Our wafer stepper's cassette elevator needs a rigid load arm that carries one open 150 mm cassette and signals when it is seated.
An operator sets the cassette down by hand; the elevator steps it past a blade that takes out the wafers.

1. Volume: 120 a year, spares included. Aim for under 1,200 euros each and under 3,000 euros of tooling in all.
2. Mounting: on top of the carriage with four M10 bolts, two 83 mm apart and 233 mm from the wafer axis, two 37 mm apart and 229 mm from it. The cassette seat is 73.5 mm above the carriage face.
3. Cassette: stands on an H. Cross bar 5.5 mm wide under the wafer axis; rails 88 mm apart inside, 5 mm high, ending in wings 84 mm behind the axis (82 to 88 by make). Mouth 75 mm in front (72 to 78), 178 mm over its flanges. Lowest wafer 14.5 mm up.
4. Blade: a V opening through the seat, 85 mm wide at 110 mm in front of the axis, closing at 45 mm.
5. Room: 240 mm wide, 130 mm behind the axis, 120 mm below the seat. Mass up to 2.2 kg.
6. A full cassette weighs 25 N. The seat may sink 0.3 mm under it at most.
7. Seat height adjustable by 2 mm either way, with 0.5 degree of tilt; level settable to 0.1 mm over 150 mm, then locked.
8. Leaning on it with 50 N, down on any edge or sideways on anything upright, must disturb no setting.
9. A cassette set down 4 mm off must find its place, repeating within 0.3 mm either way at the wafer axis. Keep 2.5 mm clear of every wafer.
10. Signal: 24 V, 100 mA, one output on and one off when seated. No seated signal with the bar 2.5 mm or more up, or the cassette reversed. The machine's plug is a 14-way ribbon, which also serves ten lines for optional switches.
11. Clean room: no grease; wiped with isopropanol and water.
12. A white write-on space, 40 x 30 mm.

## Design

**What 229 mm of reach asks for**

1. *Stiffness rules, not strength.* The cassette's 25 N acts 229 mm from the nearer bolts. Even in the arm's pocketed section it makes only about 3 MPa (25 × 213 × 7.5 / 14,000). The 0.3 mm of sink sizes the arm, and the 50 N lean sizes the levelling.

2. *The height is a fixed stack.* The 73.5 mm from carriage to seat divides into an arm of 13, a post of 41, a flange of 10, a gap of 3 and a platform of 6.5. The post leaves room between arm and flange for the adjusters and a spanner.

3. *A tapered arm with a pocket.* It is 6061-T6, 274 mm long, 115 wide at the root, where it bends most, and 46.5 at the tip, just over the post's 45. A pocket of 48.5 x 181 x 8 leaves a 5 mm floor and full-depth sides. Its second moment is about 14,000 mm⁴ at the pocket's root end and 9,400 at its middle. With 12,000 as the average, droop is 25 × 229³ / (3 × 69,000 × 12,000) = 0.12 mm at the wafer axis. The slope of about 0.9 mrad makes that 0.20 mm at the wings. A plain 10 mm plate of the same outline holds about as much metal, but sinks 0.19 and 0.29 mm, which uses up the limit. The pocket also makes room for solder joints and the sensor's lead.

4. *Plate, not a casting.* At 120 a year a pattern or die takes the tooling money, and the faces, threads and dowel holes still need milling.

**A level that survives a lean**

5. *Three points, push and pull on one axis.* Shims mean taking the unit apart for each setting. Separate push and pull screws side by side bend the platform between them. So each adjuster is a hollow M8 x 1 jack screw that pushes, with an M4 draw screw inside it that pulls. They form a right triangle with legs of 80.5 and 77.5 mm, and the cassette's weight falls inside it. All three draw screws stand clear of the arm's edge, so a key reaches them past it.

6. *Springs sized by the lean.* Pushing 50 N down on the rear corner outside the triangle's long side lifts the opposite adjuster with about 100 N. Pushing 50 N sideways at a tall guide's tip lifts it with 50 × 106 / 56 = 95 N. The platform's own weight can't hold that. Three A8 disc springs in series under each draw screw's head, squeezed from 1.8 to 1.44 mm, give about 160 N, an estimate to be tested.

7. *Balls in cones.* Each jack screw ends in a 6 mm radius ball that sits in a 120 degree bronze cup let into the platform. It bears all round at any tilt, and the cups also hold the platform's place. At 1 degree the draw screw still clears its 5 mm bore by 0.11 mm.

**Catching a cassette, and knowing it is down**

8. *Coarse guides, then fine pins.* A recess milled to one cassette can't suit the range of makes, so four guides slide in open slots. The two rear ones, 95 mm high, catch first: a tapered rib enters inside each wing and a shoulder stops its end. Two front corners, 17 high and flared 20 degrees, take the mouth's flanges. Four 8 mm pins in the corners of the H then set the place, with 0.25 mm each side.

9. *Clamps that pinch.* Each guide's tongue is 6 mm high in a 6.5 mm platform, so its clamp plate grips the platform. Two M3 screws at 0.7 N m pull about 2,300 N; on two faces at 0.15 friction that holds 700 N along the slot.

10. *An optical head with a cut-off.* A switch has to rub the cassette and has moving parts under the wafers. A fixed-field head looks at the cross bar from 3 mm and sees nothing past 5.1 mm. A reversed cassette stands on the front guides' 6 mm feet, which raises its bar by 6 × 75 / 151 = 3 mm, to 6 mm from the lenses. An ordinary reflective head could see it there.

11. *Electronics under the arm.* The board lies below the wafers, in the falling air. A bought plug-in amplifier (10 to 30 V, two opposite outputs of 150 mA) saves a circuit design. Its four lines and the ten switch lines fill the ribbon.

**Making 120 a year without tooling**

- Arm, flange, platform: milled from 6061-T6 plate, with round inside corners. The platform is faced on both sides lying flat.
- Guides: milled from 6061-T6 bar; the rear two are one part.
- Post: turned from 6061-T6, then tapped, reamed and slotted.
- Clamp plates: laser cut from 3 mm 6061-T6, with plain holes.
- Jack screws: turned from aged 17-4PH. Cups: phosphor bronze. Pins: 303. The stainless is passivated.
- Board: two-layer FR4. Label: cut from PET film.
- Aluminium is black anodised; threads, reamed holes, screw seats and bolting faces are masked, except on the clamp plates.
- Bought: screws, dowels, jam nuts, disc springs, washers, spacers, grommet, sensor head, amplifier with socket, headers.

**Assembly, seat downward**

1. Fit the grommet to the arm. Press the dowels into the post, then screw post to arm and flange to post.
2. Run the jam nuts onto the jack screws and these into the flange.
3. Press the pins into the platform; add cups, guides and clamps.
4. Bring the platform to the balls. Fit washers, disc springs and draw screws, half a turn past touch.
5. Put the sensor head in from the cassette face.
6. Solder the board, plug in the amplifier and screw the board onto its spacers.
7. Lead the sensor's cables out of the post's slot, through the grommet and into the board.
8. Stick on the label. Level, lock the jam nuts at 4 N m, set the guides to a cassette, set the gain.

**Check against the brief**

1. Cost: not costed, so neither limit is proven; pieces, assembly and milling fixtures must be priced before release. Stock plate and bar, bought electronics and the absence of moulds or castings serve it.
2. Mounting: met; the holes are 83 mm apart at 233 and 37 at 229, and the seat is 73.5 up at mid-travel. 12.5 mm holes leave room to align.
3. Range of cassettes: met; the front guides slide 20 mm inward and 12 outward with their clamps fully on the platform. At 88 mm the rear clamps overhang the platform by 2 mm, with both screws still inside its edge.
4. Blade: met; 93 mm wide at 110, closing at 40.
5. Room: met; 214 wide, 114 behind the axis with the guides at their rearmost setting, 108 below the seat at its highest. Mass: met, 1.9 kg.
6. Sink: met by calculation, 0.20 mm at the wings.
7. Height and tilt: met; the travel is 3 mm each way and the worst corner needs 2.6. Fineness: a 10 degree turn shifts the level 0.075 mm over 150. Whether tightening the jam nut disturbs it is to be tested.
8. Lean: met on the estimated spring force, 100 N against 160; to be tested. Above about 80 N on the worst corner a cup lifts. It returns to its seat, but the springs go solid after 0.24 mm.
9. Capture: the guides reach 4.5 mm at the tightest face. Sliding home is to be tested, since a worn, high-friction cassette may hang on the flares. Repeat: 0.25 mm in a nominal cassette, but 0.1 mm more between the rails, or less on the bar, uses up the 0.3. The makes' tolerances are needed to size the pins. Wafer clearance: not shown; it is 2.7 mm at the worst, with the rear guides set for 82 mm wings, but the wafer's play in its slot may take the spare 0.2. The guides' ribs must then be shortened.
10. Signal: met for voltage, current and lines. Cut-off is at 2.1 mm of lift, to be tested with the gain set. One head watches one point, so a cassette cocked by less than that at the bar reads as seated.
11. Cleanliness: to be tested. No joint needs grease. Wiping with isopropanol and water stays open: the board is bare, and needs a cover or coating.
12. Write-on space: met, on the arm's tip; the label is at least 50 mm wide over 30 of its 46 mm length.

One more trade-off: the flange stops the platform's downward travel, but nothing stops it upward except the end of the jack screws' thread.

design.py (build123d, millimetres) builds the pieces and their assembly, and ends with product, the parts list, where each made piece names the folder of its shop programs. Its other words: bodies: what moves as one, the first standing still; joins: how the copies of a body hold; joints: a tree, each at 0 in the pose drawn; after: joints that move first; holds_by: the pair that keeps a setting, or hand, or load; stops: copies that meet at the end of a range; loops: pins that close a linkage; cables: drawn only; order: each copy with the way it comes from, and how far; show: about six seconds of the product at work; stands: false if it is held, hung or bolted down; mounted: what a wall, door or bench holds; comes_out: pulls right out; along: threaded on before the wire is fixed; part_of: the larger machine; carries: the load of its use; yearly: how many are made in a year; spec: the ratings, loads, sizes and flows of such a product; turn: leaves its place by turning; harnesses: wires and cables with their ends, holds and runs, cut to length.

FILE: design.py
from math import atan2, cos, degrees, radians, sin, sqrt, tan

from build123d import *

# Sizes run from the post's axis on the cassette face: z toward the board, -y toward the root.

# Platform
PLATFORM_T, PLATFORM_R, NECK_R = 6.5, 5, 10
REAR_Y, NECK_Y, WING_Y, FRONT_Y = 112, 9, -55, -113
NECK_W, WING_W = 134, 214
NOTCH_W, NOTCH_Y = 97, -36  # the V that clears the wafer blade
SLOT_W = 9.5
FRONT_SLOT_X, FRONT_SLOT_END = 62.5, -50
REAR_SLOT_X, REAR_SLOT_END = 34.5, 59

# Open 150 mm cassette (SEMI E1 type) on its H-bar end, mouth toward the notch, first wafer 14.53 off the platform.
# It stands on the H: a cross bar under the wafers' axis, and two rails, 5 wide and 5 high. These end in its rear
# wings, and spread toward the mouth into legs 130.5 inside and 140 outside, which stand free on the platform.
CASSETTE_W, CASSETTE_FRONT, CASSETTE_REAR = 178, -75, 84  # over the mouth's flanges, their face, the wings' ends
RAILS_INSIDE, BAR_W = 88, 5.5

# Four pins in the corners of the H locate the cassette
LOCATOR_D, LOCATOR_H, LOCATOR_LEAD, LOCATOR_CONE, LOCATOR_PLAY = 8, 4, 3, 30, 0.5
SHANK_D, SHANK_L, SHANK_TIGHT, SHANK_CHAMFER, SHANK_REAM = 5, 4, 0.03, 0.3, 4.5
LOCATORS = [(sx * (RAILS_INSIDE - LOCATOR_PLAY - LOCATOR_D) / 2, sy * (BAR_W + LOCATOR_PLAY + LOCATOR_D) / 2)
            for sx in (-1, 1) for sy in (-1, 1)]

# Four guides funnel the cassette onto the pins, and slide to suit its depth
FRONT_GUIDE_Y, REAR_GUIDE_Y = -87, 96
CLAMP_W, CLAMP_L, CLAMP_T, CLAMP_PITCH = 17, 28, 3, 15.5
TONGUE_W, TONGUE_H = SLOT_W - 0.2, PLATFORM_T - 0.5  # lower than the platform, so that the clamp pinches
FRONT_NOSE, REAR_NOSE = 17, -21  # the tongues' round ends; a guide's sizes run from the middle of its clamp plate
GUIDE_TAP, GUIDE_DRILL = 6.5, 8
LAND, GUIDE_PLAY, WING_PLAY = 6, 1, 0.5  # the funnels end upright; play at each face, and behind the wings
FRONT_HEEL, FRONT_TOE, FRONT_INNER, FRONT_OUTER, NOSE_SINK = -12, 24, -20, 34, 0.3
FRONT_H, FRONT_FLARE, FRONT_R = 17, 20, 2.2
CORNER_X, CORNER_Y = 17.5, 4  # the raised corners stand 160 apart, and the wafers pass between them
FRONT_CHEEK = CASSETTE_W / 2 + GUIDE_PLAY - FRONT_SLOT_X
FRONT_FACE = CASSETTE_FRONT - GUIDE_PLAY - FRONT_GUIDE_Y
REAR_W, REAR_H, REAR_HEEL, REAR_TIP, REAR_FLARE = 32, 95, 14, 8, 3
REAR_STEP_Y, REAR_STEP_H = 0, 83  # wings that miss land on this step before a wafer can reach the tip
REAR_LEAN = tan(radians(REAR_FLARE))
REAR_TIP_Y = REAR_NOSE + (REAR_H - LAND) * REAR_LEAN
REAR_CHEEK = RAILS_INSIDE / 2 - GUIDE_PLAY - REAR_SLOT_X
REAR_FACE = CASSETTE_REAR + WING_PLAY - REAR_GUIDE_Y

# Levelling flange and its three push-pull adjusters
LEVEL_GAP, LEVEL_TILT = 3, 1  # the gap is also the travel either way; degrees either way
FLANGE_T, FLANGE_D, EAR_R, BLEND_R = 10, 62, 8, 8
JACK_LEFT, JACK_RIGHT, JACK_FRONT, JACK_REAR = -46, 34.5, -23.5, 54
JACKS = [(JACK_LEFT, JACK_FRONT), (JACK_RIGHT, JACK_FRONT), (JACK_RIGHT, JACK_REAR)]
JACK_D, JACK_L = 8, 27.7
JACK_PITCH, JACK_THREAD, JACK_FLATS, JACK_FLAT_L = 1, 25, 7, 4.5
JACK_BORE, BALL_R = 5, 6  # the draw screw can lean 1.2 degrees about the ball's centre
CUP_D, CUP_T, CUP_PLAY, CUP_MOUTH, CUP_CONE = 10, 1.5, 0.1, 8, 120  # let flush into the platform
THRUST_T, DISCS = 0.8, 3  # a washer and disc springs in series under each draw screw's head
DISC_D, DISC_BORE, DISC_T, DISC_FREE, DISC_H = 8, 4.2, 0.4, 0.6, 0.48  # DIN 2093 A8, pressing with 160 N

# Post
POST_D, POST_L, POST_BORE, FLANGE_BORE = 45, 41, 12, 20
POST_SQUARE, POST_TAP, POST_DRILL = 24, 13.5, 16  # four M5 at each end
DOWELS, DOWEL_D, DOWEL_L = [(-17, 0), (17, 0)], 4, 10  # two at each end fix the platform's heading
DOWEL_TIGHT, DOWEL_SLIP, DOWEL_IN = DOWEL_D - 0.02, DOWEL_D + 0.03, 6  # reamed: in the post; in arm and flange
EXIT_W = 10  # the lead leaves by a slot that is open from end to end

# Arm
ARM_T, TIP_Y, TIP_W, TIP_R = 13, 25, 46.5, 14
ROOT_Y, ROOT_W, ROOT_R = -249, 115, 13
ROOT_HOLES = [(side * x, y) for x, y in ((41.5, -233), (18.5, -229)) for side in (-1, 1)]
ROOT_HOLE = 12.5  # for the carriage's ISO 4762 M10 bolts and their washers, with room to align the arm
POCKET_W, POCKET_L, POCKET_Y, POCKET_R, POCKET_DEPTH = 48.5, 181, -122.5, 6, 8
GROMMET_AT, GROMMET_HOLE, GROMMET_LIP = (11, -36.5), 6, 1  # the sensor's lead passes the pocket's floor
BOARD_TAP, BOARD_DRILL = 7.5, 9
LABEL_Y, LABEL_T = -21, 0.2  # it ends at the arm's edge, with no fold down the side

# Board, and what stands on it, from the board's middle
BOARD_W, BOARD_L, BOARD_T, BOARD_Y, BOARD_HOLE = 63.5, 91, 1.6, -85, 3.2
BOARD_HOLES = [(sx * 27.3, sy * 41.2) for sy in (-1, 1) for sx in (-1, 1)]
TIE_HOLES, TIE_HOLE = [(-27.3, y) for y in (-17.5, -32.5)], 3
SPACER_D, SPACER_H, WASHER_T = 6, 4, 0.5
PITCH, PIN = 2.54, 0.64
HEADERS, HEADER_Y = {"J1": (5, 21), "J2": (4, 8.2), "J3": (2, -1.5), "J4": (2, -8.5), "J5": (2, -15.5)}, 30
AMP_W, AMP_L, AMP_H, AMP_Y = 58, 24, 11.5, 11
STEM_W, STEM_H, SOCKET_L, SOCKET_H = 12.5, 7.5, 21, 5
AMP_PINS = [(side * 1.5 * PITCH, side * row * PITCH) for side in (1, -1) for row in (3, 1, -1, -3)]
AMP_PIN_D, AMP_PIN_L, SOCKET_HOLE = 1, 3, 1.8
TRIMMER_AT, TRIMMER_D, LAMP_AT, LAMP_D = (-20, 5.5), 6, (-20, -4), 3
WELL, COLLAR = 3, 0.6  # trimmer and lamp are captive in the case
AMP_SCREW_AT, AMP_SCREW_L = (0, -4.5), 23  # it comes with the amplifier and ends in the socket
RIBBON_AT = (6.5, -31.5)  # IDC header 2 x 7 to IEC 60603-13
RIBBON_L, RIBBON_W, RIBBON_H, RIBBON_FLOOR = 37, 8.8, 13.5, 7
MOUTH_L, MOUTH_W, KEY_W, EAR_H = 23, 6.4, 4.2, 17
LATCH_X, LATCH_Z, LATCH_W, LATCH_OPEN = 15, 9, 3.4, 60

# Screw holes
CLEAR = {3: 3.4, 4: 4.5, 5: 5.5}
CORE = {3: 2.5, 4: 3.3, 5: 4.2}
CBORE, CBORE_DEPTH = 10, 5.5  # for the post screws
REAM_STOCK, REAM_SHORT = 0.2, 0.5  # a reamed hole is drilled this much smaller and deeper

SENSOR_D, SENSOR_L, SENSOR_Z, LENS_DEPTH = 8, 12, 2, 1
SENSOR_HOLE, LUG_Y, LUG_T = 8.5, 7.5, 1  # its lug sets the depth

# Heights
BALL_Z = PLATFORM_T - CUP_MOUTH / 2 / tan(radians(CUP_CONE / 2)) + BALL_R / sin(radians(CUP_CONE / 2))
BALL_RISE = sqrt(BALL_R**2 - (JACK_BORE / 2)**2)  # from the jack screw's end to its ball's centre
JACK_Z = BALL_Z - BALL_RISE
DISC_Z = JACK_Z + JACK_L + THRUST_T
FLANGE_Z = PLATFORM_T + LEVEL_GAP
POST_Z = FLANGE_Z + FLANGE_T
ARM_Z = POST_Z + POST_L
ARM_TOP = ARM_Z + ARM_T
BOARD_Z = ARM_TOP + SPACER_H
BOARD_TOP = BOARD_Z + BOARD_T
AMP_TOP = STEM_H + AMP_H

TILT = degrees(atan2(ARM_Z + REAR_H, REAR_GUIDE_Y + REAR_TIP_Y - ROOT_Y))
POSE = Pos(0, ROOT_Y, 0) * Rot(TILT, 0, 0) * Pos(0, -ROOT_Y, -ARM_Z)

POST_SCREWS = [(sx * POST_SQUARE / 2, sy * POST_SQUARE / 2) for sx, sy in ((1, 1), (-1, 1), (-1, -1), (1, -1))]
CLAMP_HOLES = [(0, -CLAMP_PITCH / 2), (0, CLAMP_PITCH / 2)]
GUIDES = [(side * x, y) for x, y in ((FRONT_SLOT_X, FRONT_GUIDE_Y), (REAR_SLOT_X, REAR_GUIDE_Y)) for side in (-1, 1)]
STANDING = (Align.CENTER, Align.CENTER, Align.MIN)
HANGING = (Align.CENTER, Align.CENTER, Align.MAX)


def reamed(d, depth):
    """The sizes of a blind reamed hole, for CounterBoreHole."""
    return round(d - REAM_STOCK, 1) / 2, d / 2, depth, depth + REAM_SHORT


def arm_outline():
    with BuildSketch() as outline:
        Polygon((-ROOT_W / 2, ROOT_Y), (ROOT_W / 2, ROOT_Y), (TIP_W / 2, TIP_Y), (-TIP_W / 2, TIP_Y), align=None)
        fillet(outline.vertices().group_by(Axis.Y)[0], ROOT_R)
        fillet(outline.vertices().group_by(Axis.Y)[-1], TIP_R)
    return outline.sketch


def make_arm():
    with BuildPart() as arm:
        extrude(arm_outline(), ARM_T)
        with BuildSketch(Plane.XY.offset(ARM_T)), Locations((0, POCKET_Y)):
            RectangleRounded(POCKET_W, POCKET_L, POCKET_R)
        extrude(amount=-POCKET_DEPTH, mode=Mode.SUBTRACT)
        with Locations(Rot(180, 0, 0)), Locations(DOWELS):
            CounterBoreHole(*reamed(DOWEL_SLIP, DOWEL_IN))
        with Locations((0, 0, ARM_T)):
            with Locations(ROOT_HOLES):
                Hole(ROOT_HOLE / 2)
            with Locations(POST_SCREWS):
                CounterBoreHole(CLEAR[5] / 2, CBORE / 2, CBORE_DEPTH)
            with Locations((0, BOARD_Y)), Locations(BOARD_HOLES):
                CounterBoreHole(CORE[3] / 2, 3 / 2, BOARD_TAP, BOARD_DRILL)
            with Locations(GROMMET_AT):
                Hole(GROMMET_HOLE / 2)
    return arm.part


def make_label():
    """A blank write-on tag on the arm's tip."""
    with BuildPart() as label:
        extrude(arm_outline(), LABEL_T)
        split(bisect_by=Plane.ZX.offset(LABEL_Y))
    return label.part


def make_post():
    with BuildPart() as post:
        Cylinder(POST_D / 2, POST_L, align=STANDING)
        Hole(POST_BORE / 2)
        with Locations(Rot(180, 0, 0), Pos(Z=POST_L)):
            with Locations(POST_SCREWS):
                CounterBoreHole(CORE[5] / 2, 5 / 2, POST_TAP, POST_DRILL)
            with Locations(DOWELS):
                CounterBoreHole(*reamed(DOWEL_TIGHT, DOWEL_IN))
        with Locations((0, -POST_D / 2)):
            Box(EXIT_W, POST_D, POST_L, align=STANDING, mode=Mode.SUBTRACT)
    return post.part


def make_flange():
    with BuildPart() as flange:
        with BuildSketch() as outline:
            Polygon(*JACKS, align=None)
            offset(amount=EAR_R)
            Circle(FLANGE_D / 2)
            fillet([v for v in outline.vertices() if abs(Vector(v).length - FLANGE_D / 2) < 0.01], BLEND_R)
        extrude(amount=FLANGE_T)
        Hole(FLANGE_BORE / 2)
        with Locations(DOWELS):
            Hole(DOWEL_SLIP / 2)
        with Locations(JACKS):
            Hole(JACK_D / 2)
        with Locations(Rot(180, 0, 0)), Locations(POST_SCREWS):
            CounterBoreHole(CLEAR[5] / 2, CBORE / 2, CBORE_DEPTH)
    return flange.part


def lug_outline(width):
    with BuildSketch() as outline, Locations((0, LUG_Y / 2)):
        SlotCenterToCenter(LUG_Y, width, rotation=90)
    return outline.sketch


def make_platform():
    half = [(NOTCH_W / 2, FRONT_Y), (WING_W / 2, FRONT_Y), (WING_W / 2, WING_Y), (NECK_W / 2, NECK_Y), (NECK_W / 2, REAR_Y)]
    with BuildPart() as platform:
        with BuildSketch() as outline:
            Polygon((0, NOTCH_Y), *half, *[(-x, y) for x, y in reversed(half)], align=None)
            fillet([v for v in outline.vertices() if v.Y != NECK_Y and abs(v.X) != NOTCH_W / 2], PLATFORM_R)
            fillet([v for v in outline.vertices() if v.Y == NECK_Y], NECK_R)
            for x, mouth, end in (FRONT_SLOT_X, FRONT_Y, FRONT_SLOT_END), (REAR_SLOT_X, REAR_Y, REAR_SLOT_END):
                with Locations((-x, mouth), (x, mouth)):
                    SlotOverall(2 * abs(end - mouth), SLOT_W, rotation=90, mode=Mode.SUBTRACT)
        extrude(amount=PLATFORM_T)
        extrude(lug_outline(SENSOR_HOLE), SENSOR_Z + LUG_T, mode=Mode.SUBTRACT)
        Hole(SENSOR_HOLE / 2)
        with Locations((0, LUG_Y)):
            Hole(3 / 2)
        with Locations((0, 0, PLATFORM_T)), Locations(JACKS):
            CounterBoreHole(4 / 2, CUP_D / 2, CUP_T)
        with Locations(Rot(180, 0, 0)), Locations(LOCATORS):
            CounterBoreHole(*reamed(SHANK_D, SHANK_REAM))
    return platform.part


def make_locating_pin():
    with BuildPart() as pin:
        Cylinder((SHANK_D + SHANK_TIGHT) / 2, SHANK_L, align=STANDING)
        chamfer(pin.edges().sort_by(Axis.Z)[-1], SHANK_CHAMFER)
        Cylinder(LOCATOR_D / 2, LOCATOR_H - LOCATOR_LEAD, align=HANGING)
        extrude(pin.faces().sort_by(Axis.Z)[0], LOCATOR_LEAD, taper=LOCATOR_CONE)
    return pin.part


def tongue_outline(heel, nose):
    """Its round end meets the slot's end squarely, and can't wedge there."""
    with BuildSketch() as outline, Locations((0, (heel + nose) / 2)):
        SlotOverall(abs(nose - heel), TONGUE_W, rotation=90)
    return outline.sketch


def front_guide_outline(side, inner=FRONT_INNER, heel=FRONT_HEEL):
    corners = [(inner, heel), (FRONT_OUTER, heel), (FRONT_OUTER, FRONT_TOE), (FRONT_CHEEK, FRONT_TOE), (FRONT_CHEEK, FRONT_FACE), (inner, FRONT_FACE)]
    with BuildSketch() as outline:
        Polygon(*[(side * x, y) for x, y in corners[::side]], align=None)
        fillet(outline.vertices(), FRONT_R)
    return outline.sketch


def make_front_guide(side):
    """A flared corner round one flange of the cassette's mouth; side is -1 on the left, 1 on the right.
    Its low foot reaches inward, so that the wings of a reversed cassette stand on it."""
    with BuildPart() as guide:
        extrude(front_guide_outline(side), -LAND)
        extrude(front_guide_outline(side, CORNER_X, CORNER_Y), -FRONT_H)
        extrude(tongue_outline(FRONT_HEEL, FRONT_NOSE), TONGUE_H)
        with BuildSketch(Plane.XY.offset(-LAND)) as room, Locations((-side * FRONT_SLOT_X, FRONT_FACE)):
            RectangleRounded(CASSETTE_W + 2 * GUIDE_PLAY, FRONT_TOE, FRONT_R, align=(Align.CENTER, Align.MIN))
        extrude(amount=LAND + NOSE_SINK, mode=Mode.SUBTRACT)
        extrude(room.sketch, LAND - FRONT_H, taper=-FRONT_FLARE, mode=Mode.SUBTRACT)
        with Locations((0, 0, TONGUE_H)), Locations(CLAMP_HOLES):
            CounterBoreHole(CORE[3] / 2, 3 / 2, GUIDE_TAP, GUIDE_DRILL)
    return guide.part


def make_left_guide():
    return make_front_guide(-1)


def make_right_guide():
    return make_front_guide(1)


def rear_guide_outline():
    with BuildSketch(Plane.YZ) as outline:
        Polygon((REAR_NOSE, TONGUE_H), (REAR_NOSE, -LAND), (REAR_TIP_Y, -REAR_H), (REAR_TIP_Y + REAR_TIP, -REAR_H),
                (REAR_STEP_Y, -REAR_STEP_H), (REAR_HEEL, 0), (REAR_HEEL, TONGUE_H), align=None)
    return outline.sketch


def make_rear_guide():
    """Its tapered rib guides the inside of one rear wing, and the shoulder beside the rib stops the wing's end.
    Both lean away above the land, so that a tilted cassette can't wedge."""
    with BuildPart() as guide:
        with BuildSketch(Plane.XZ):
            Rectangle(2 * REAR_CHEEK, LAND, align=(Align.CENTER, Align.MAX))
            with Locations((0, -LAND)):
                Trapezoid(2 * REAR_CHEEK, REAR_H - LAND, 90 - REAR_FLARE, rotation=180, align=(Align.CENTER, Align.MIN))
        extrude(amount=REAR_W, both=True)
        with BuildSketch(Plane.YZ):
            Polygon((REAR_FACE, 0), (REAR_FACE, -LAND), (REAR_FACE + (REAR_STEP_H - LAND) * REAR_LEAN, -REAR_STEP_H),
                    (REAR_HEEL, -REAR_STEP_H), (REAR_HEEL, 0), align=None)
        extrude(amount=REAR_W / 2, both=True)
        extrude(rear_guide_outline(), REAR_W / 2, both=True, mode=Mode.INTERSECT)
        extrude(tongue_outline(REAR_HEEL, REAR_NOSE), TONGUE_H)
        with Locations((0, 0, TONGUE_H)), Locations(CLAMP_HOLES):
            CounterBoreHole(CORE[3] / 2, 3 / 2, GUIDE_TAP, GUIDE_DRILL)
    return guide.part


def make_clamp_plate():
    with BuildPart() as plate:
        Box(CLAMP_W, CLAMP_L, CLAMP_T, align=STANDING)
        with Locations(CLAMP_HOLES):
            Hole(CLEAR[3] / 2)
    return plate.part


def make_jack_screw():
    """Hollow: its ball end pushes the platform, and the sprung draw screw inside it pulls."""
    with BuildPart() as jack:
        with Locations((0, 0, BALL_RISE)):
            Sphere(BALL_R)
            Cylinder(BALL_R, JACK_L, align=STANDING)
        Cylinder(JACK_D / 2, JACK_L, align=STANDING, mode=Mode.INTERSECT)
        Hole(JACK_BORE / 2)
        with Locations((0, 0, JACK_L)), GridLocations(0, JACK_FLATS + JACK_D, 1, 2):
            Box(JACK_D, JACK_D, JACK_FLAT_L, align=HANGING, mode=Mode.SUBTRACT)
    return jack.part


def make_jack_cup():
    """The jack screw's ball end turns and tilts in its cone; the three cups locate the platform."""
    with BuildPart() as cup:
        Cylinder((CUP_D - CUP_PLAY) / 2, CUP_T, align=HANGING)
        CounterSinkHole(CLEAR[4] / 2, CUP_MOUTH / 2, counter_sink_angle=CUP_CONE)
    return cup.part


def make_board():
    with BuildPart() as board:
        Box(BOARD_W, BOARD_L, BOARD_T, align=STANDING)
        with Locations(BOARD_HOLES):
            Hole(BOARD_HOLE / 2)
        with Locations(TIE_HOLES):
            Hole(TIE_HOLE / 2)
        with Locations((0, AMP_Y)), Locations(AMP_PINS):
            Hole(SOCKET_HOLE / 2)
    return board.part


# Bought parts
def make_cap_screw(d, length):
    head, key = {4: (7, 3), 5: (8.5, 4)}[d]
    with BuildPart() as screw:
        Cylinder(head / 2, d, align=STANDING)
        chamfer(screw.edges().sort_by(Axis.Z)[-1], d / 10)
        Cylinder(d / 2, length, align=HANGING)
        with BuildSketch(Plane.XY.offset(d)):
            RegularPolygon(key / 2, 6, major_radius=False)
        extrude(amount=-0.55 * d, mode=Mode.SUBTRACT)
    return screw.part


def make_button_screw(length, d=3, head=5.7, high=1.65, rim=0.25, key=2):
    with BuildPart() as screw:
        with BuildSketch(Plane.XZ):
            with BuildLine():
                Polyline((0.4 * d, high), (0, high), (0, -length), (d / 2, -length), (d / 2, 0), (head / 2, 0), (head / 2, rim))
                RadiusArc((0.4 * d, high), (head / 2, rim), d)
            make_face()
        revolve()
        with BuildSketch(Plane.XY.offset(high)):
            RegularPolygon(key / 2, 6, major_radius=False)
        extrude(amount=-0.4 * d, mode=Mode.SUBTRACT)
    return screw.part


def make_nut(d, flats, high):
    corner = flats / 2 / cos(radians(30))
    with BuildPart() as nut:
        Cylinder(corner + 0.1, high, align=STANDING)
        chamfer(nut.edges().filter_by(GeomType.CIRCLE), corner - flats / 2 + 0.2)
        with BuildSketch():
            RegularPolygon(corner, 6)
        extrude(amount=high, mode=Mode.INTERSECT)
        Hole(d / 2)
    return nut.part


def make_ring(bore, outside, high):
    with BuildPart() as ring:
        Cylinder(outside / 2, high, align=STANDING)
        Hole(bore / 2)
    return ring.part


def make_dowel():
    with BuildPart() as dowel:
        Cylinder(DOWEL_D / 2, DOWEL_L, align=STANDING)
        chamfer(dowel.edges().filter_by(GeomType.CIRCLE), DOWEL_D / 10)
    return dowel.part


def make_disc_spring():
    """At its fitted height, about its middle."""
    top = DISC_H / 2
    with BuildPart() as disc:
        with BuildSketch(Plane.XZ):
            Polygon((DISC_BORE / 2, top), (DISC_BORE / 2, top - DISC_T), (DISC_D / 2, -top), (DISC_D / 2, DISC_T - top), align=None)
        revolve()
    return disc.part


def make_sensor_head(lens=2.5):
    with BuildPart() as head:
        Cylinder(SENSOR_D / 2, SENSOR_L, align=STANDING)
        extrude(lug_outline(SENSOR_D), LUG_T)
        with Locations((0, LUG_Y)):
            Hole(CLEAR[3] / 2)
        with GridLocations(lens + 1, 0, 2, 1):  # emitter and receiver
            Hole(lens / 2, LENS_DEPTH)
    return head.part


def make_grommet(bore=3):
    grip = ARM_T - POCKET_DEPTH
    with BuildPart() as grommet:
        Cylinder(GROMMET_HOLE / 2, grip, align=STANDING)
        with Locations((0, 0, -GROMMET_LIP), (0, 0, grip)):
            Cylinder(GROMMET_HOLE / 2 + GROMMET_LIP, GROMMET_LIP, align=STANDING)
        Hole(bore / 2)
    return grommet.part


def make_amplifier():
    with BuildPart() as case:
        with Locations((0, 0, STEM_H)):
            Box(AMP_W, AMP_L, AMP_H, align=STANDING)
        fillet(case.edges().filter_by_position(Axis.Z, STEM_H + 1, AMP_TOP), 0.6)
        Box(STEM_W, AMP_L, STEM_H, align=STANDING)
        for place, d in (TRIMMER_AT, TRIMMER_D + 0.4), (LAMP_AT, LAMP_D):
            with Locations((*place, AMP_TOP - WELL)):
                Cylinder(d / 2, WELL, align=STANDING, mode=Mode.SUBTRACT)
                Cylinder(d / 2 + COLLAR, COLLAR, align=STANDING, mode=Mode.SUBTRACT)
        with Locations(AMP_SCREW_AT):
            Hole(CLEAR[3] / 2)
        with Locations(AMP_PINS):
            Cylinder(AMP_PIN_D / 2, AMP_PIN_L, align=HANGING)
    return case.part


def make_amplifier_socket():
    with BuildPart() as socket:
        Box(STEM_W, SOCKET_L, SOCKET_H, align=STANDING)
        with Locations(AMP_SCREW_AT):
            Hole(3 / 2)
        with Locations(AMP_PINS):
            Cylinder(SOCKET_HOLE / 2 - 0.1, AMP_PIN_L, align=HANGING)
            with Locations((0, 0, SOCKET_H)):
                Hole(AMP_PIN_D / 2, AMP_PIN_L + 0.5)
    return socket.part


def make_slotted_head(d, high, shank=0):
    """With a shank it is the hold-down screw; with a collar, the trimmer."""
    with BuildPart() as head:
        Cylinder(d / 2, high, align=STANDING)
        fillet(head.edges().sort_by(Axis.Z)[-1], 0.6)
        with Locations((0, 0, high)):
            Box(d, 0.8, 0.9, rotation=(0, 0, 45), align=HANGING, mode=Mode.SUBTRACT)
        if shank:
            Cylinder(3 / 2, shank, align=HANGING)
        else:
            Cylinder(d / 2 + COLLAR, COLLAR, align=STANDING)
    return head.part


def make_signal_lamp():
    with BuildPart() as lamp:
        Cylinder(LAMP_D / 2, WELL + LAMP_D / 2, align=STANDING)
        fillet(lamp.edges().sort_by(Axis.Z)[-1], 0.45 * LAMP_D)
        Cylinder(LAMP_D / 2 + COLLAR, COLLAR, align=STANDING)
    return lamp.part


def make_lock_header(pins, deep=5.8, base=3.2, high=10.5, wall=1):
    """Friction-lock header: a base, a back wall with a ramp that holds the plug, and square pins."""
    back = deep / 2
    with BuildPart() as header:
        with BuildSketch(Plane.YZ):
            Polygon((-back, 0), (back, 0), (back, high), (back - wall, high), (back - 1.6 * wall, high - 2),
                    (back - wall, high - 3), (back - wall, base), (-back, base), align=None)
        extrude(amount=pins * PITCH / 2, both=True)
        with GridLocations(PITCH, 0, pins, 1):
            Box(PIN, PIN, high, align=STANDING)
    return header.part


def make_ribbon_header():
    with BuildPart() as body:
        Box(RIBBON_L, RIBBON_W, EAR_H, align=STANDING)
        chamfer(body.edges().filter_by(Axis.Y).group_by(Axis.Z)[-1], EAR_H - RIBBON_H)
        with Locations((0, 0, RIBBON_H)):
            Box(MOUTH_L, RIBBON_W, EAR_H, align=STANDING, mode=Mode.SUBTRACT)
        with BuildSketch(Plane.XY.offset(RIBBON_FLOOR)):
            Rectangle(MOUTH_L, MOUTH_W)
            Rectangle(RIBBON_L, LATCH_W + 0.2)
            Rectangle(KEY_W, RIBBON_W, align=(Align.CENTER, Align.MIN))
        extrude(amount=EAR_H, mode=Mode.SUBTRACT)
        with Locations((-LATCH_X, 0, LATCH_Z), (LATCH_X, 0, LATCH_Z)):
            Cylinder(0.8, RIBBON_W, rotation=(90, 0, 0), mode=Mode.SUBTRACT)
    return body.part


def make_ribbon_pin():
    with BuildPart() as pin:
        Box(PIN, PIN, 6, align=STANDING)
    return pin.part


def make_ribbon_latch(thick=3.6, length=15, grip=5.2, hook=5):
    """Upright as when shut, about its pivot; the hook reaches toward -x, over the plug's strain relief."""
    with BuildPart() as latch:
        Cylinder(thick / 2, LATCH_W, rotation=(90, 0, 0))
        Cylinder(0.75, RIBBON_W, rotation=(90, 0, 0))
        Box(thick, LATCH_W, length, align=STANDING)
        with Locations((0, 0, length)):
            Box(thick, grip, grip, align=HANGING)
            Box(hook, LATCH_W, 1.5, align=(Align.MAX, Align.CENTER, Align.MAX))
        chamfer(latch.edges().group_by(Axis.Z)[-1].sort_by(Axis.X)[0], 1)
    return latch.part


AMP = Pos(0, BOARD_Y + AMP_Y, BOARD_TOP + SOCKET_H)
TRIMMER = AMP * Pos(*TRIMMER_AT, AMP_TOP - WELL)
RIBBON = Pos(0, BOARD_Y, BOARD_TOP) * Pos(*RIBBON_AT)
LATCHES = [RIBBON * Rot(0, 0, turn) * Pos(LATCH_X, 0, LATCH_Z) for turn in (0, 180)]
CORNERS = [Pos(x, BOARD_Y + y) for x, y in BOARD_HOLES]

if __name__ == "__main__":
    post_screw, draw_screw = make_cap_screw(5, 16), make_cap_screw(4, 35)
    clamp_screw, board_screw = make_button_screw(8), make_button_screw(12)
    jack, jam_nut = make_jack_screw(), make_nut(JACK_D, 13, 6.8)
    cup, thrust_washer, disc = make_jack_cup(), make_ring(4.3, 9, THRUST_T), make_disc_spring()
    rear_guide, clamp_plate, locating_pin, dowel = make_rear_guide(), make_clamp_plate(), make_locating_pin(), make_dowel()
    spacer, washer = make_ring(BOARD_HOLE, SPACER_D, SPACER_H), make_ring(3.2, 7, WASHER_T)
    ribbon_pin, ribbon_latch = make_ribbon_pin(), make_ribbon_latch()
    headers = [Pos(x, BOARD_Y + HEADER_Y, BOARD_TOP) * make_lock_header(pins) for pins, x in HEADERS.values()]
    assembly = Compound(children=[
        Pos(Z=ARM_Z) * make_arm(),  # Arm-1
        Pos(Z=POST_Z) * make_post(),  # Post-1
        Pos(Z=FLANGE_Z) * make_flange(),  # Flange-1
        Pos() * make_platform(),  # Platform-1
        Pos(Z=ARM_TOP) * make_label(),  # Label-1
        *[Pos(x, y, FLANGE_Z + CBORE_DEPTH) * Rot(180, 0, 0) * post_screw for x, y in POST_SCREWS],  # Post screw
        *[Pos(x, y, ARM_TOP - CBORE_DEPTH) * post_screw for x, y in POST_SCREWS],  # Post screw
        *[Pos(x, y, z) * dowel for z in (POST_Z + DOWEL_IN - DOWEL_L, ARM_Z - DOWEL_IN) for x, y in DOWELS],  # Dowel
        *[Pos(x, y, PLATFORM_T) * cup for x, y in JACKS],  # Jack cup
        *[Pos(x, y, JACK_Z) * Rot(0, 0, 90) * jack for x, y in JACKS],  # Jack screw
        *[Pos(x, y, POST_Z) * Rot(0, 0, 30) * jam_nut for x, y in JACKS],  # Jam nut
        *[Pos(x, y, JACK_Z + JACK_L) * thrust_washer for x, y in JACKS],  # Thrust washer
        *[Pos(x, y, DISC_Z + (n + 0.5) * DISC_H) * Rot(180 * n, 0, 0) * disc for n in range(DISCS) for x, y in JACKS],  # Disc spring
        *[Pos(x, y, DISC_Z + DISCS * DISC_H) * draw_screw for x, y in JACKS],  # Draw screw
        *[Pos(x, y) * locating_pin for x, y in LOCATORS],  # Locating pin
        Pos(*GUIDES[0]) * make_left_guide(),  # Left guide-1
        Pos(*GUIDES[1]) * make_right_guide(),  # Right guide-1
        *[Pos(x, y) * rear_guide for x, y in GUIDES[2:]],  # Rear guide
        *[Pos(x, y, PLATFORM_T) * clamp_plate for x, y in GUIDES],  # Clamp plate
        *[Pos(x, y, PLATFORM_T + CLAMP_T) * Pos(*hole) * clamp_screw for x, y in GUIDES for hole in CLAMP_HOLES],  # Clamp screw
        Pos(Z=SENSOR_Z) * make_sensor_head(),  # Sensor head-1
        Pos(0, LUG_Y, SENSOR_Z) * Rot(180, 0, 0) * make_button_screw(6),  # Sensor screw-1
        Pos(*GROMMET_AT, ARM_Z) * make_grommet(),  # Grommet-1
        *[corner * Pos(Z=ARM_TOP) * spacer for corner in CORNERS],  # Spacer
        Pos(0, BOARD_Y, BOARD_Z) * make_board(),  # Board-1
        *[corner * Pos(Z=BOARD_TOP) * washer for corner in CORNERS],  # Washer
        *[corner * Pos(Z=BOARD_TOP + WASHER_T) * board_screw for corner in CORNERS],  # Board screw
        AMP * Pos(Z=-SOCKET_H) * make_amplifier_socket(),  # Amplifier socket-1
        AMP * make_amplifier(),  # Amplifier-1
        TRIMMER * make_slotted_head(TRIMMER_D, WELL + 0.5),  # Gain trimmer-1
        AMP * Pos(*LAMP_AT, AMP_TOP - WELL) * make_signal_lamp(),  # Signal lamp-1
        AMP * Pos(*AMP_SCREW_AT, AMP_TOP) * make_slotted_head(5, 1.8, AMP_SCREW_L),  # Amplifier screw-1
        headers[0],  # Sensor header-1
        headers[1],  # Option header-1
        *headers[2:],  # Switch header
        RIBBON * make_ribbon_header(),  # Ribbon header-1
        *[RIBBON * Pos(Z=RIBBON_FLOOR) * place * ribbon_pin for place in GridLocations(PITCH, PITCH, 7, 2)],  # Ribbon pin
        *[pivot * Rot(0, LATCH_OPEN, 0) * ribbon_latch for pivot in LATCHES],  # Ribbon latch
    ])
    assembly.location = POSE


def at(*point):
    return list((POSE * Pos(*point)).position)


def way(*direction):
    return list(Vector(*direction).rotate(Axis.X, TILT))


def copies(name, last, first=1):
    return [f"{name}-{n}" for n in range(first, last + 1)]


def put(names, side, travel):
    return {"put": names, "from": side, "travel": travel}


def thread(male, d, pitch, place, start, end):
    return {"male": male, "d": d, "pitch": pitch, "from": [*place, start], "to": [*place, end]}


def anodised(folder):
    return {"folder": folder, "material": "aluminium 6061-T6", "finish": "black anodised"}


UP, DOWN, BACK = way(0, 0, 1), way(0, 0, -1), way(0, 1, 0)
AMPLIFIER = "modulated photoelectric amplifier, 8 pins, 10-30 V DC 20 mA, two NPN outputs 150 mA"
HEADER = "IDC latch header 2x7, 2.54 pitch, 1 A"
GUIDE_COPIES = ["Left guide-1", "Right guide-1", *copies("Rear guide", 2)]
SOLDERED = ["Amplifier socket-1", "Sensor header-1", "Option header-1", *copies("Switch header", 3)]
FRONT_STOP = FRONT_SLOT_END - FRONT_GUIDE_Y - FRONT_NOSE
REAR_STOP = REAR_SLOT_END - REAR_GUIDE_Y - REAR_NOSE
GUIDE_RANGES = 2 * [[FRONT_Y - FRONT_GUIDE_Y - FRONT_NOSE, FRONT_STOP]] + 2 * [[REAR_STOP, REAR_Y - REAR_GUIDE_Y - REAR_NOSE]]
JACK_TURN = 360 * LEVEL_GAP / JACK_PITCH
NUT_TURN = JACK_TURN + 180
# Emitter and receiver each have a screened pair; the amplifier takes screens on its pin 7, the emitter's return
PAIRS = [[("PT_C", 1, "red"), ("PT_E", 2, "black"), ("LED_K", 5, "screen")], [("LED_A", 3, "white"), ("LED_K", 4, "green"), ("LED_K", 5, "screen")]]

product = {
    "name": "Wafer cassette load arm with sensor",
    "yearly": 120,
    "part_of": "cassette elevator of a wafer stepper",
    "stands": False,
    "mounted": ["Arm-1"],  # only its root is bolted to the carriage, and the rest is a cantilever that droops 0.12 under 25 N
    "pieces": {
        "Arm": anodised("arm"),
        "Post": anodised("post"),
        "Flange": anodised("flange") | {"threads": [thread(False, JACK_D, JACK_PITCH, place, 0, FLANGE_T) for place in JACKS]},
        "Platform": anodised("platform"),
        "Left guide": anodised("left_guide"),
        "Right guide": anodised("right_guide"),
        "Rear guide": anodised("rear_guide"),
        "Clamp plate": anodised("clamp_plate"),
        "Jack screw": {"folder": "jack_screw", "material": "stainless steel 17-4PH", "finish": "stainless steel",
                       "threads": [thread(True, JACK_D, JACK_PITCH, (0, 0), 0, JACK_THREAD)]},
        "Jack cup": {"folder": "jack_cup", "material": "phosphor bronze", "finish": "bronze"},
        "Locating pin": {"folder": "locating_pin", "material": "stainless steel 303", "finish": "stainless steel"},
        "Board": {"folder": "board", "material": "FR4", "finish": "green plastic"},
        "Label": {"folder": "label", "material": "PET", "finish": "white plastic"},
        "Post screw": {"bought": "ISO4762 M5x16", "finish": "stainless steel"},
        "Dowel": {"bought": "ISO2338 4x10", "finish": "stainless steel"},
        "Draw screw": {"bought": "ISO4762 M4x35", "finish": "stainless steel"},  # with a nylon locking patch; set once, half a turn past touch
        "Thrust washer": {"bought": "ISO7089 M4", "finish": "stainless steel"},
        "Disc spring": {"bought": f"disc spring DIN 2093 A8, {DISC_D} x {DISC_BORE} x {DISC_T}, free height {DISC_FREE}",
                        "material": "stainless spring steel 301", "finish": "stainless steel"},
        "Jam nut": {"bought": "ISO4032 M8x1", "finish": "stainless steel"},  # 4 N m
        "Clamp screw": {"bought": "ISO7380 M3x8", "finish": "stainless steel"},  # 0.7 N m
        "Sensor screw": {"bought": "ISO7380 M3x6", "finish": "stainless steel"},
        "Board screw": {"bought": "ISO7380 M3x12", "finish": "stainless steel"},
        "Washer": {"bought": "ISO7089 M3", "finish": "stainless steel"},
        "Spacer": {"bought": "spacer 6 x 3.2 x 4", "material": "stainless steel 303", "finish": "stainless steel"},
        "Grommet": {"bought": "grommet, bore 3, for a 6 mm hole in 5 mm plate", "material": "rubber EPDM", "finish": "black rubber"},
        "Sensor head": {"bought": "fixed-field reflective sensor head, 880 nm, peak 3 mm, cut-off 5.1 mm, with two screened leads",
                        "material": "stainless steel 303", "finish": "stainless steel", "grams": 4},
        "Amplifier": {"bought": AMPLIFIER, "material": "ABS", "finish": "#f0d51e plastic", "grams": 28},
        "Gain trimmer": {"bought": AMPLIFIER, "material": "PA6", "finish": "white plastic"},
        "Signal lamp": {"bought": AMPLIFIER, "material": "PC", "finish": "#8c1410 plastic"},
        "Amplifier socket": {"bought": "board socket for an 8-pin amplifier", "material": "PBT-GF30", "finish": "black plastic",
                             "threads": [thread(False, 3, 0.5, AMP_SCREW_AT, 0, SOCKET_H)]},
        "Amplifier screw": {"bought": "amplifier's nylon hold-down screw, slotted", "material": "PA6", "finish": "light grey plastic",
                            "threads": [thread(True, 3, 0.5, (0, 0), 0, -AMP_SCREW_L)]},
        **{name: {"bought": f"friction-lock header 1x{pins}, 2.54 pitch, 3 A", "material": "PA6", "finish": "white plastic"}
           for name, pins in (("Sensor header", 5), ("Option header", 4), ("Switch header", 2))},
        "Ribbon header": {"bought": HEADER, "material": "PBT-GF30", "finish": "#a9a9a2 plastic"},
        "Ribbon latch": {"bought": HEADER, "material": "PBT-GF30", "finish": "#b9b9b3 plastic"},
        "Ribbon pin": {"bought": HEADER, "material": "brass C260", "finish": "gold"},
    },
    "bodies": {
        "arm": ["Arm-1"],
        "platform": ["Platform-1", "Sensor head-1", "Sensor screw-1", *copies("Locating pin", 4), *copies("Jack cup", 3),
                     *copies("Thrust washer", 3), *copies("Disc spring", 3 * DISCS), *copies("Draw screw", 3)],
        **{f"jack {n}": [f"Jack screw-{n}"] for n in (1, 2, 3)},
        **{f"nut {n}": [f"Jam nut-{n}"] for n in (1, 2, 3)},
        **{f"guide {n}": [guide, f"Clamp plate-{n}", *copies("Clamp screw", 2 * n, 2 * n - 1)] for n, guide in enumerate(GUIDE_COPIES, 1)},
        **{f"latch {n}": [f"Ribbon latch-{n}"] for n in (1, 2)},
        "trimmer": ["Gain trimmer-1"],
    },
    "joins": [["Label-1", "Arm-1", "glue"], *[[part, "Board-1", "solder"] for part in ("Ribbon header-1", *SOLDERED)],
              *[[pin, "Post-1", "press"] for pin in copies("Dowel", 4)], *[[pin, "Platform-1", "press"] for pin in copies("Locating pin", 4)]],
    "joints": [
        *[{"name": f"jack {n}", "type": "screw", "on": "arm", "moves": f"jack {n}", "at": at(x, y, FLANGE_Z), "axis": UP, "pitch": JACK_PITCH,
           "range": [-JACK_TURN, JACK_TURN], "after": {f"nut {k}": NUT_TURN for k in (1, 2, 3)}, "holds_by": [f"Jam nut-{n}", f"Jack screw-{n}"]}
          for n, (x, y) in enumerate(JACKS, 1)],
        {"name": "level", "type": "ball", "on": "jack 1", "moves": "platform", "at": at(*JACKS[0], BALL_Z), "axis": UP,
         "range": {"tilt": [-LEVEL_TILT, LEVEL_TILT], "lean": [-LEVEL_TILT, LEVEL_TILT], "turn": [-JACK_TURN, JACK_TURN]}},
        *[{"name": f"nut {n}", "type": "screw", "on": f"jack {n}", "moves": f"nut {n}", "at": at(x, y, POST_Z), "axis": UP,
           "pitch": JACK_PITCH, "range": [0, NUT_TURN]} for n, (x, y) in enumerate(JACKS, 1)],
        *[{"name": f"guide {n}", "type": "slide", "on": "platform", "moves": f"guide {n}", "at": at(*place, TONGUE_H / 2), "axis": BACK,
           "range": span, "comes_out": True, "holds_by": [f"Clamp plate-{n}", "Platform-1"]}
          for n, (place, span) in enumerate(zip(GUIDES, GUIDE_RANGES), 1)],
        *[{"name": f"latch {n}", "type": "hinge", "on": "arm", "moves": f"latch {n}", "at": at(*LATCHES[n - 1].position), "axis": way(0, side, 0),
           "range": [0, LATCH_OPEN], "holds_by": [f"Ribbon latch-{n}", "Ribbon header-1"]} for n, side in ((1, -1), (2, 1))],
        {"name": "gain", "type": "hinge", "on": "arm", "moves": "trimmer", "at": at(*TRIMMER.position), "axis": UP,
         "range": [-135, 135], "holds_by": ["Gain trimmer-1", "Amplifier-1"]},
    ],
    # Away from the flange the platform has no stop: its travel ends as the jam nuts near the thread's end
    "stops": [{"joint": "jack 1", "at": JACK_TURN, "between": ["Platform-1", "Flange-1"]},
              *[{"joint": f"guide {n}", "at": FRONT_STOP if n < 3 else REAR_STOP, "between": [guide, "Platform-1"]}
                for n, guide in enumerate(GUIDE_COPIES, 1)]],
    # The platform lies on three ball ends: one jack screw tilts it, up to a turn from the others; all three set its height
    "loops": [{"type": "ball", "between": ["platform", f"jack {n}"], "at": at(*JACKS[n - 1], BALL_Z), "axis": UP} for n in (2, 3)],
    "harnesses": [{
        "name": "Sensor lead",  # threaded with bare crimps, which then go into their housing
        "after": "Board screw-4",
        "ends": {"head": {"on": "Sensor head-1", "by": "lead", "at": at(0, 0, SENSOR_Z + SENSOR_L), "out": UP, "row": [1, 0, 0], "pitch": 1},
                 "plug": {"board": "Board-1", "ref": "J1", "on": "Sensor header-1", "fitted_in_place": True}},
        "holds": {"grommet": {"by": "Grommet-1", "at": at(*GROMMET_AT, ARM_Z + (ARM_T - POCKET_DEPTH) / 2), "along": UP}},
        "runs": [["head", 72, at(0, -POST_D / 3, POST_Z + POST_L / 2), "grommet", 66, "plug"]],
        "cables": [{"kind": "2x0.05 screened PTFE cable", "d": 1.7, "from": "head", "to": "plug",
                    "cores": [[net, str(pin), str(pin), colour, 0.02] for net, pin, colour in pair]} for pair in PAIRS],
    }],
    "order": [
        {"put": ["Arm-1"]},
        put(["Grommet-1"], DOWN, 15),
        {"group": "post", "steps": [{"put": ["Post-1"]}, put(copies("Dowel", 2), DOWN, 15), put(copies("Dowel", 4, 3), UP, 15)]},
        put(["@post"], DOWN, 20),
        put(copies("Post screw", 8, 5), UP, 30),
        put(["Flange-1"], DOWN, 20),
        put(copies("Post screw", 4), DOWN, 30),
        *[step for n in (1, 2, 3) for step in (
            {"group": f"adjuster {n}", "steps": [{"put": [f"Jack screw-{n}"]}, put([f"Jam nut-{n}"], DOWN, 30)]},
            put([f"@adjuster {n}"], UP, 30))],
        {"group": "platform", "steps": [
            {"put": ["Platform-1"]},
            put(copies("Locating pin", 4), DOWN, 15),
            put(copies("Jack cup", 3), UP, 15),
            put(GUIDE_COPIES, DOWN, 20),
            put(copies("Clamp plate", 4), UP, 20),
            put(copies("Clamp screw", 8), UP, 20)]},
        put(["@platform"], DOWN, 30),
        put(copies("Thrust washer", 3), UP, 15),
        *[put(copies("Disc spring", 3 * n + 3, 3 * n + 1), UP, 15) for n in range(DISCS)],
        put(copies("Draw screw", 3), UP, 45),
        put(["Sensor head-1"], DOWN, 20),
        put(["Sensor screw-1"], DOWN, 15),
        {"group": "board", "steps": [
            {"put": ["Board-1"]},
            put(["Ribbon header-1", *copies("Ribbon pin", 14), *copies("Ribbon latch", 2)], UP, 20),
            put(SOLDERED, UP, 20),
            put(["Amplifier-1", "Gain trimmer-1", "Signal lamp-1"], UP, 20),
            put(["Amplifier screw-1"], UP, 30)]},
        put(copies("Spacer", 4), UP, 20),
        put(["@board"], UP, 30),
        put(copies("Washer", 4), UP, 30),
        put(copies("Board screw", 4), UP, 30),
        put(["Label-1"], UP, 20),
    ],
    "show": [
        {"move": {"guide 1": FRONT_STOP, "guide 2": FRONT_STOP, "nut 1": 180, "nut 2": 180, "nut 3": 180}, "seconds": 1.2},
        {"move": {"jack 1": 0, "jack 2": 0, "jack 3": 360}, "seconds": 0.6},
        {"move": {f"jack {n}": JACK_TURN for n in (1, 2, 3)}, "seconds": 1},
        {"move": {"jack 1": 0, "jack 2": 0, "jack 3": 0, "guide 1": 0, "guide 2": 0}, "seconds": 1.2},
        {"move": {"nut 1": 0, "nut 2": 0, "nut 3": 0, "latch 1": LATCH_OPEN, "latch 2": LATCH_OPEN}, "seconds": 1},
        {"move": {"gain": -135}, "seconds": 0.6},
        {"light": True, "seconds": 1},
    ],
    "carries": [{"on": ["Platform-1"], "newtons": 25, "way": UP}],
    "spec": {
        "wafer": 150, "volts": 24, "watts": 0.5, "range_c": [0, 70], "grams": 1900,
        "mates": [["Platform-1", "150 mm cassette H-bar seat", at(0, 0, 0), DOWN],
                  ["Arm-1", "elevator carriage, four bolts", at(0, ROOT_HOLES[0][1], ARM_TOP), UP],
                  ["Ribbon header-1", "IDC 2x7 socket", at(*(RIBBON * Pos(Z=RIBBON_H)).position), UP]],
        "loads": [{"on": "Platform-1", "newtons": 25, "way": UP, "at": at(0, 0, 0)}],
        "work": [{"drive": "jack 1", "by": "hand", "out": "jack 1", "travel": 2 * LEVEL_GAP, "newtons": 25}],  # its end lifts the platform
    },
}
